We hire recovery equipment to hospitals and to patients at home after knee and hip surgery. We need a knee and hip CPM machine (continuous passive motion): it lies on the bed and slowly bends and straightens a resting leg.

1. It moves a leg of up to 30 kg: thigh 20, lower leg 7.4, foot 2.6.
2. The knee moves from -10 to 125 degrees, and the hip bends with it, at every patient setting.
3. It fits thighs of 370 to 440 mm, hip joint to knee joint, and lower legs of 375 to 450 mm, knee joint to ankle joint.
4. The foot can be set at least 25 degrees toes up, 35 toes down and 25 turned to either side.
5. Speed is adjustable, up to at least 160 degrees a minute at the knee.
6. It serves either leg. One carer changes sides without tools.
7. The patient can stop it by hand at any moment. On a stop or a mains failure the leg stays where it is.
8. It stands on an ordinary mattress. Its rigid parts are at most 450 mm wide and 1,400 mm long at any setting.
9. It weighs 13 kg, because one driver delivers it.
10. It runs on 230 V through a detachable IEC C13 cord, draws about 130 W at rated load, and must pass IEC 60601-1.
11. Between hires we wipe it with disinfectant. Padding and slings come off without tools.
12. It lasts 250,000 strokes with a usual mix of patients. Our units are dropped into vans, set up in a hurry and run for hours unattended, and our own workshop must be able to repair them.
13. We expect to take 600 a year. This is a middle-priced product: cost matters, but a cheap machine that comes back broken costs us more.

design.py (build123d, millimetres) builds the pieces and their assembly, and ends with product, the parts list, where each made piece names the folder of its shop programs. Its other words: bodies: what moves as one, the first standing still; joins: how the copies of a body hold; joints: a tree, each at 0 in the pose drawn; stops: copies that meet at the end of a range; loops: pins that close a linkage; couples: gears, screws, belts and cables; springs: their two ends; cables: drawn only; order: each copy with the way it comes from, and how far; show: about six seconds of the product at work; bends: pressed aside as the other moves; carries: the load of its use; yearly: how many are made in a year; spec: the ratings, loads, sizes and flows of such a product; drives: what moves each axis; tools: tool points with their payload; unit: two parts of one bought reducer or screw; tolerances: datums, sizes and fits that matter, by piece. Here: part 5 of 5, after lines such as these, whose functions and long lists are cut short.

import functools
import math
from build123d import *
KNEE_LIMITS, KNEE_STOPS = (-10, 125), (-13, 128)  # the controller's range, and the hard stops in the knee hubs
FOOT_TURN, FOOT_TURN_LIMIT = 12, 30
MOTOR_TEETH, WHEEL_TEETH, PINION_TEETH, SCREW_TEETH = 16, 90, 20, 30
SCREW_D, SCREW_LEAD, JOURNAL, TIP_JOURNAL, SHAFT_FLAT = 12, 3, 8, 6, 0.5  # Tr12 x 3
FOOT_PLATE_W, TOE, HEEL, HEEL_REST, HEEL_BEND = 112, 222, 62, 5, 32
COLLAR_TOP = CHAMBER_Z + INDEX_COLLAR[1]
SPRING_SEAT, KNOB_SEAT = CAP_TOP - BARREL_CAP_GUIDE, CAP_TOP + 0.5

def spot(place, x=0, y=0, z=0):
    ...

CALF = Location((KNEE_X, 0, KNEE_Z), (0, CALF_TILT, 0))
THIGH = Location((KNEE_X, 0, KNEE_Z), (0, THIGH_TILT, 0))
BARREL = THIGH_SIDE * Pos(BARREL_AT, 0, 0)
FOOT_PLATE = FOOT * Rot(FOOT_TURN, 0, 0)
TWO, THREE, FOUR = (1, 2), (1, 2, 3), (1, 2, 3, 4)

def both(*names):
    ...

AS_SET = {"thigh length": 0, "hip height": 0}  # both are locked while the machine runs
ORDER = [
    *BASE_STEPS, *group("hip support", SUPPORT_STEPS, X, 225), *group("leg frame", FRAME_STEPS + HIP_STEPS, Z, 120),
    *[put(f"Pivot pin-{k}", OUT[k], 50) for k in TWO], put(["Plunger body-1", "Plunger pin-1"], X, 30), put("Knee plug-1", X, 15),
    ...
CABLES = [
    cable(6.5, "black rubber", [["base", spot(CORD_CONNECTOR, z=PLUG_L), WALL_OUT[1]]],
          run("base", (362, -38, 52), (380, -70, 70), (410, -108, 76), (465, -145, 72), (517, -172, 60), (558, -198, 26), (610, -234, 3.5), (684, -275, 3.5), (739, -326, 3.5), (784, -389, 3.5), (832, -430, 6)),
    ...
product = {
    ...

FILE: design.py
    "couples": [
        {"follows": "near screw", "drive": "carriage", "ratio": -360 / SCREW_LEAD, "between": ["Lead screw-1", "Lead nut-1"], "unit": True},
        {"follows": "countershaft", "drive": "near screw", "ratio": SCREW_TEETH / PINION_TEETH, "between": ["Pinion pulley-1", "Screw pulley-1"], "belt": "Screw belt-1"},
        {"follows": "far screw", "drive": "near screw", "ratio": 1, "between": ["Screw pulley-2", "Screw pulley-1"], "belt": "Screw belt-1"},
        {"follows": "far carriage", "drive": "far screw", "ratio": -SCREW_LEAD / 360, "between": ["Lead nut-2", "Lead screw-2"], "unit": True},
        {"follows": "rotor", "drive": "countershaft", "ratio": WHEEL_TEETH / MOTOR_TEETH, "between": ["Motor pulley-1", "Wheel pulley-1"], "belt": "Motor belt-1"},
        *[{"follows": f"{name} idler", "drive": "near screw", "between": [f"Idler outer ring-{k}", "Screw pulley-1"], "belt": "Screw belt-1", "crossed": True} for name, k in zip(("outer", "inner"), TWO)],
    ],
    "bends": [*[[f"Slot lip-{k}", f"Strut-{(k + 1) // 2}"] for k in FOUR], ["Foot pad-1", "Foot bracket-1"],
              *[["Foot strap-1", other] for other in ("Foot bracket-1", *both("Ankle hub", "Clamp grip"))]],
    "springs": [{"copy": "Index spring-1", "from": ["thigh knob", spot(BARREL, z=COLLAR_TOP)], "to": ["thigh", spot(BARREL, z=SPRING_SEAT)]}],
    "cables": CABLES,
    "drives": [{"joint": "carriage", "by": ["Motor-1", "Motor shaft-1"], "rated": 1100, "peak": 1400, "speed": 26}],  # with the guides' friction the heaviest leg asks about 1100 N at full extension, 630 when straight
    "tools": [{"on": "Thigh sling-1", "at": spot(THIGH, 104, 0, -60), "payload_kg": 20}, {"on": "Calf sling-1", "at": spot(CALF, -140, 0, -70), "payload_kg": 7.4},
              {"on": "Foot plate-1", "at": spot(FOOT_PLATE, -40, 0, -HEEL), "payload_kg": 2.6}],
    "order": ORDER,
    "show": [{"move": {"calf length": -12, "foot tilt": -20, "foot turn": -FOOT_TURN, "carriage": 0, **AS_SET}, "seconds": 1},
             {"move": {"carriage": 520, **AS_SET}, "seconds": 2.5}, {"move": {"carriage": 0, **AS_SET}, "seconds": 2.5},
             {"move": {"calf length": 0, "foot tilt": 0, "foot turn": 0, "carriage": 0, **AS_SET}, "seconds": 1}],
    "carries": [{"on": ["Thigh sling-1"], "newtons": 200}, {"on": ["Calf sling-1"], "newtons": 74}, {"on": ["Foot plate-1"], "newtons": 26}],
    "spec": {"grams": 13000, "volts": 230, "watts": 130,
             "work": [{"drive": "carriage", "by": "motor", "out": "knee", "travel": KNEE_LIMITS[1] - KNEE_LIMITS[0], "newtons": 35000, "rated": 1100}]},
    "tolerances": {"together": [["Calf hub", "Calf tube"], ["Thigh hub", "Thigh tube"]]},
}
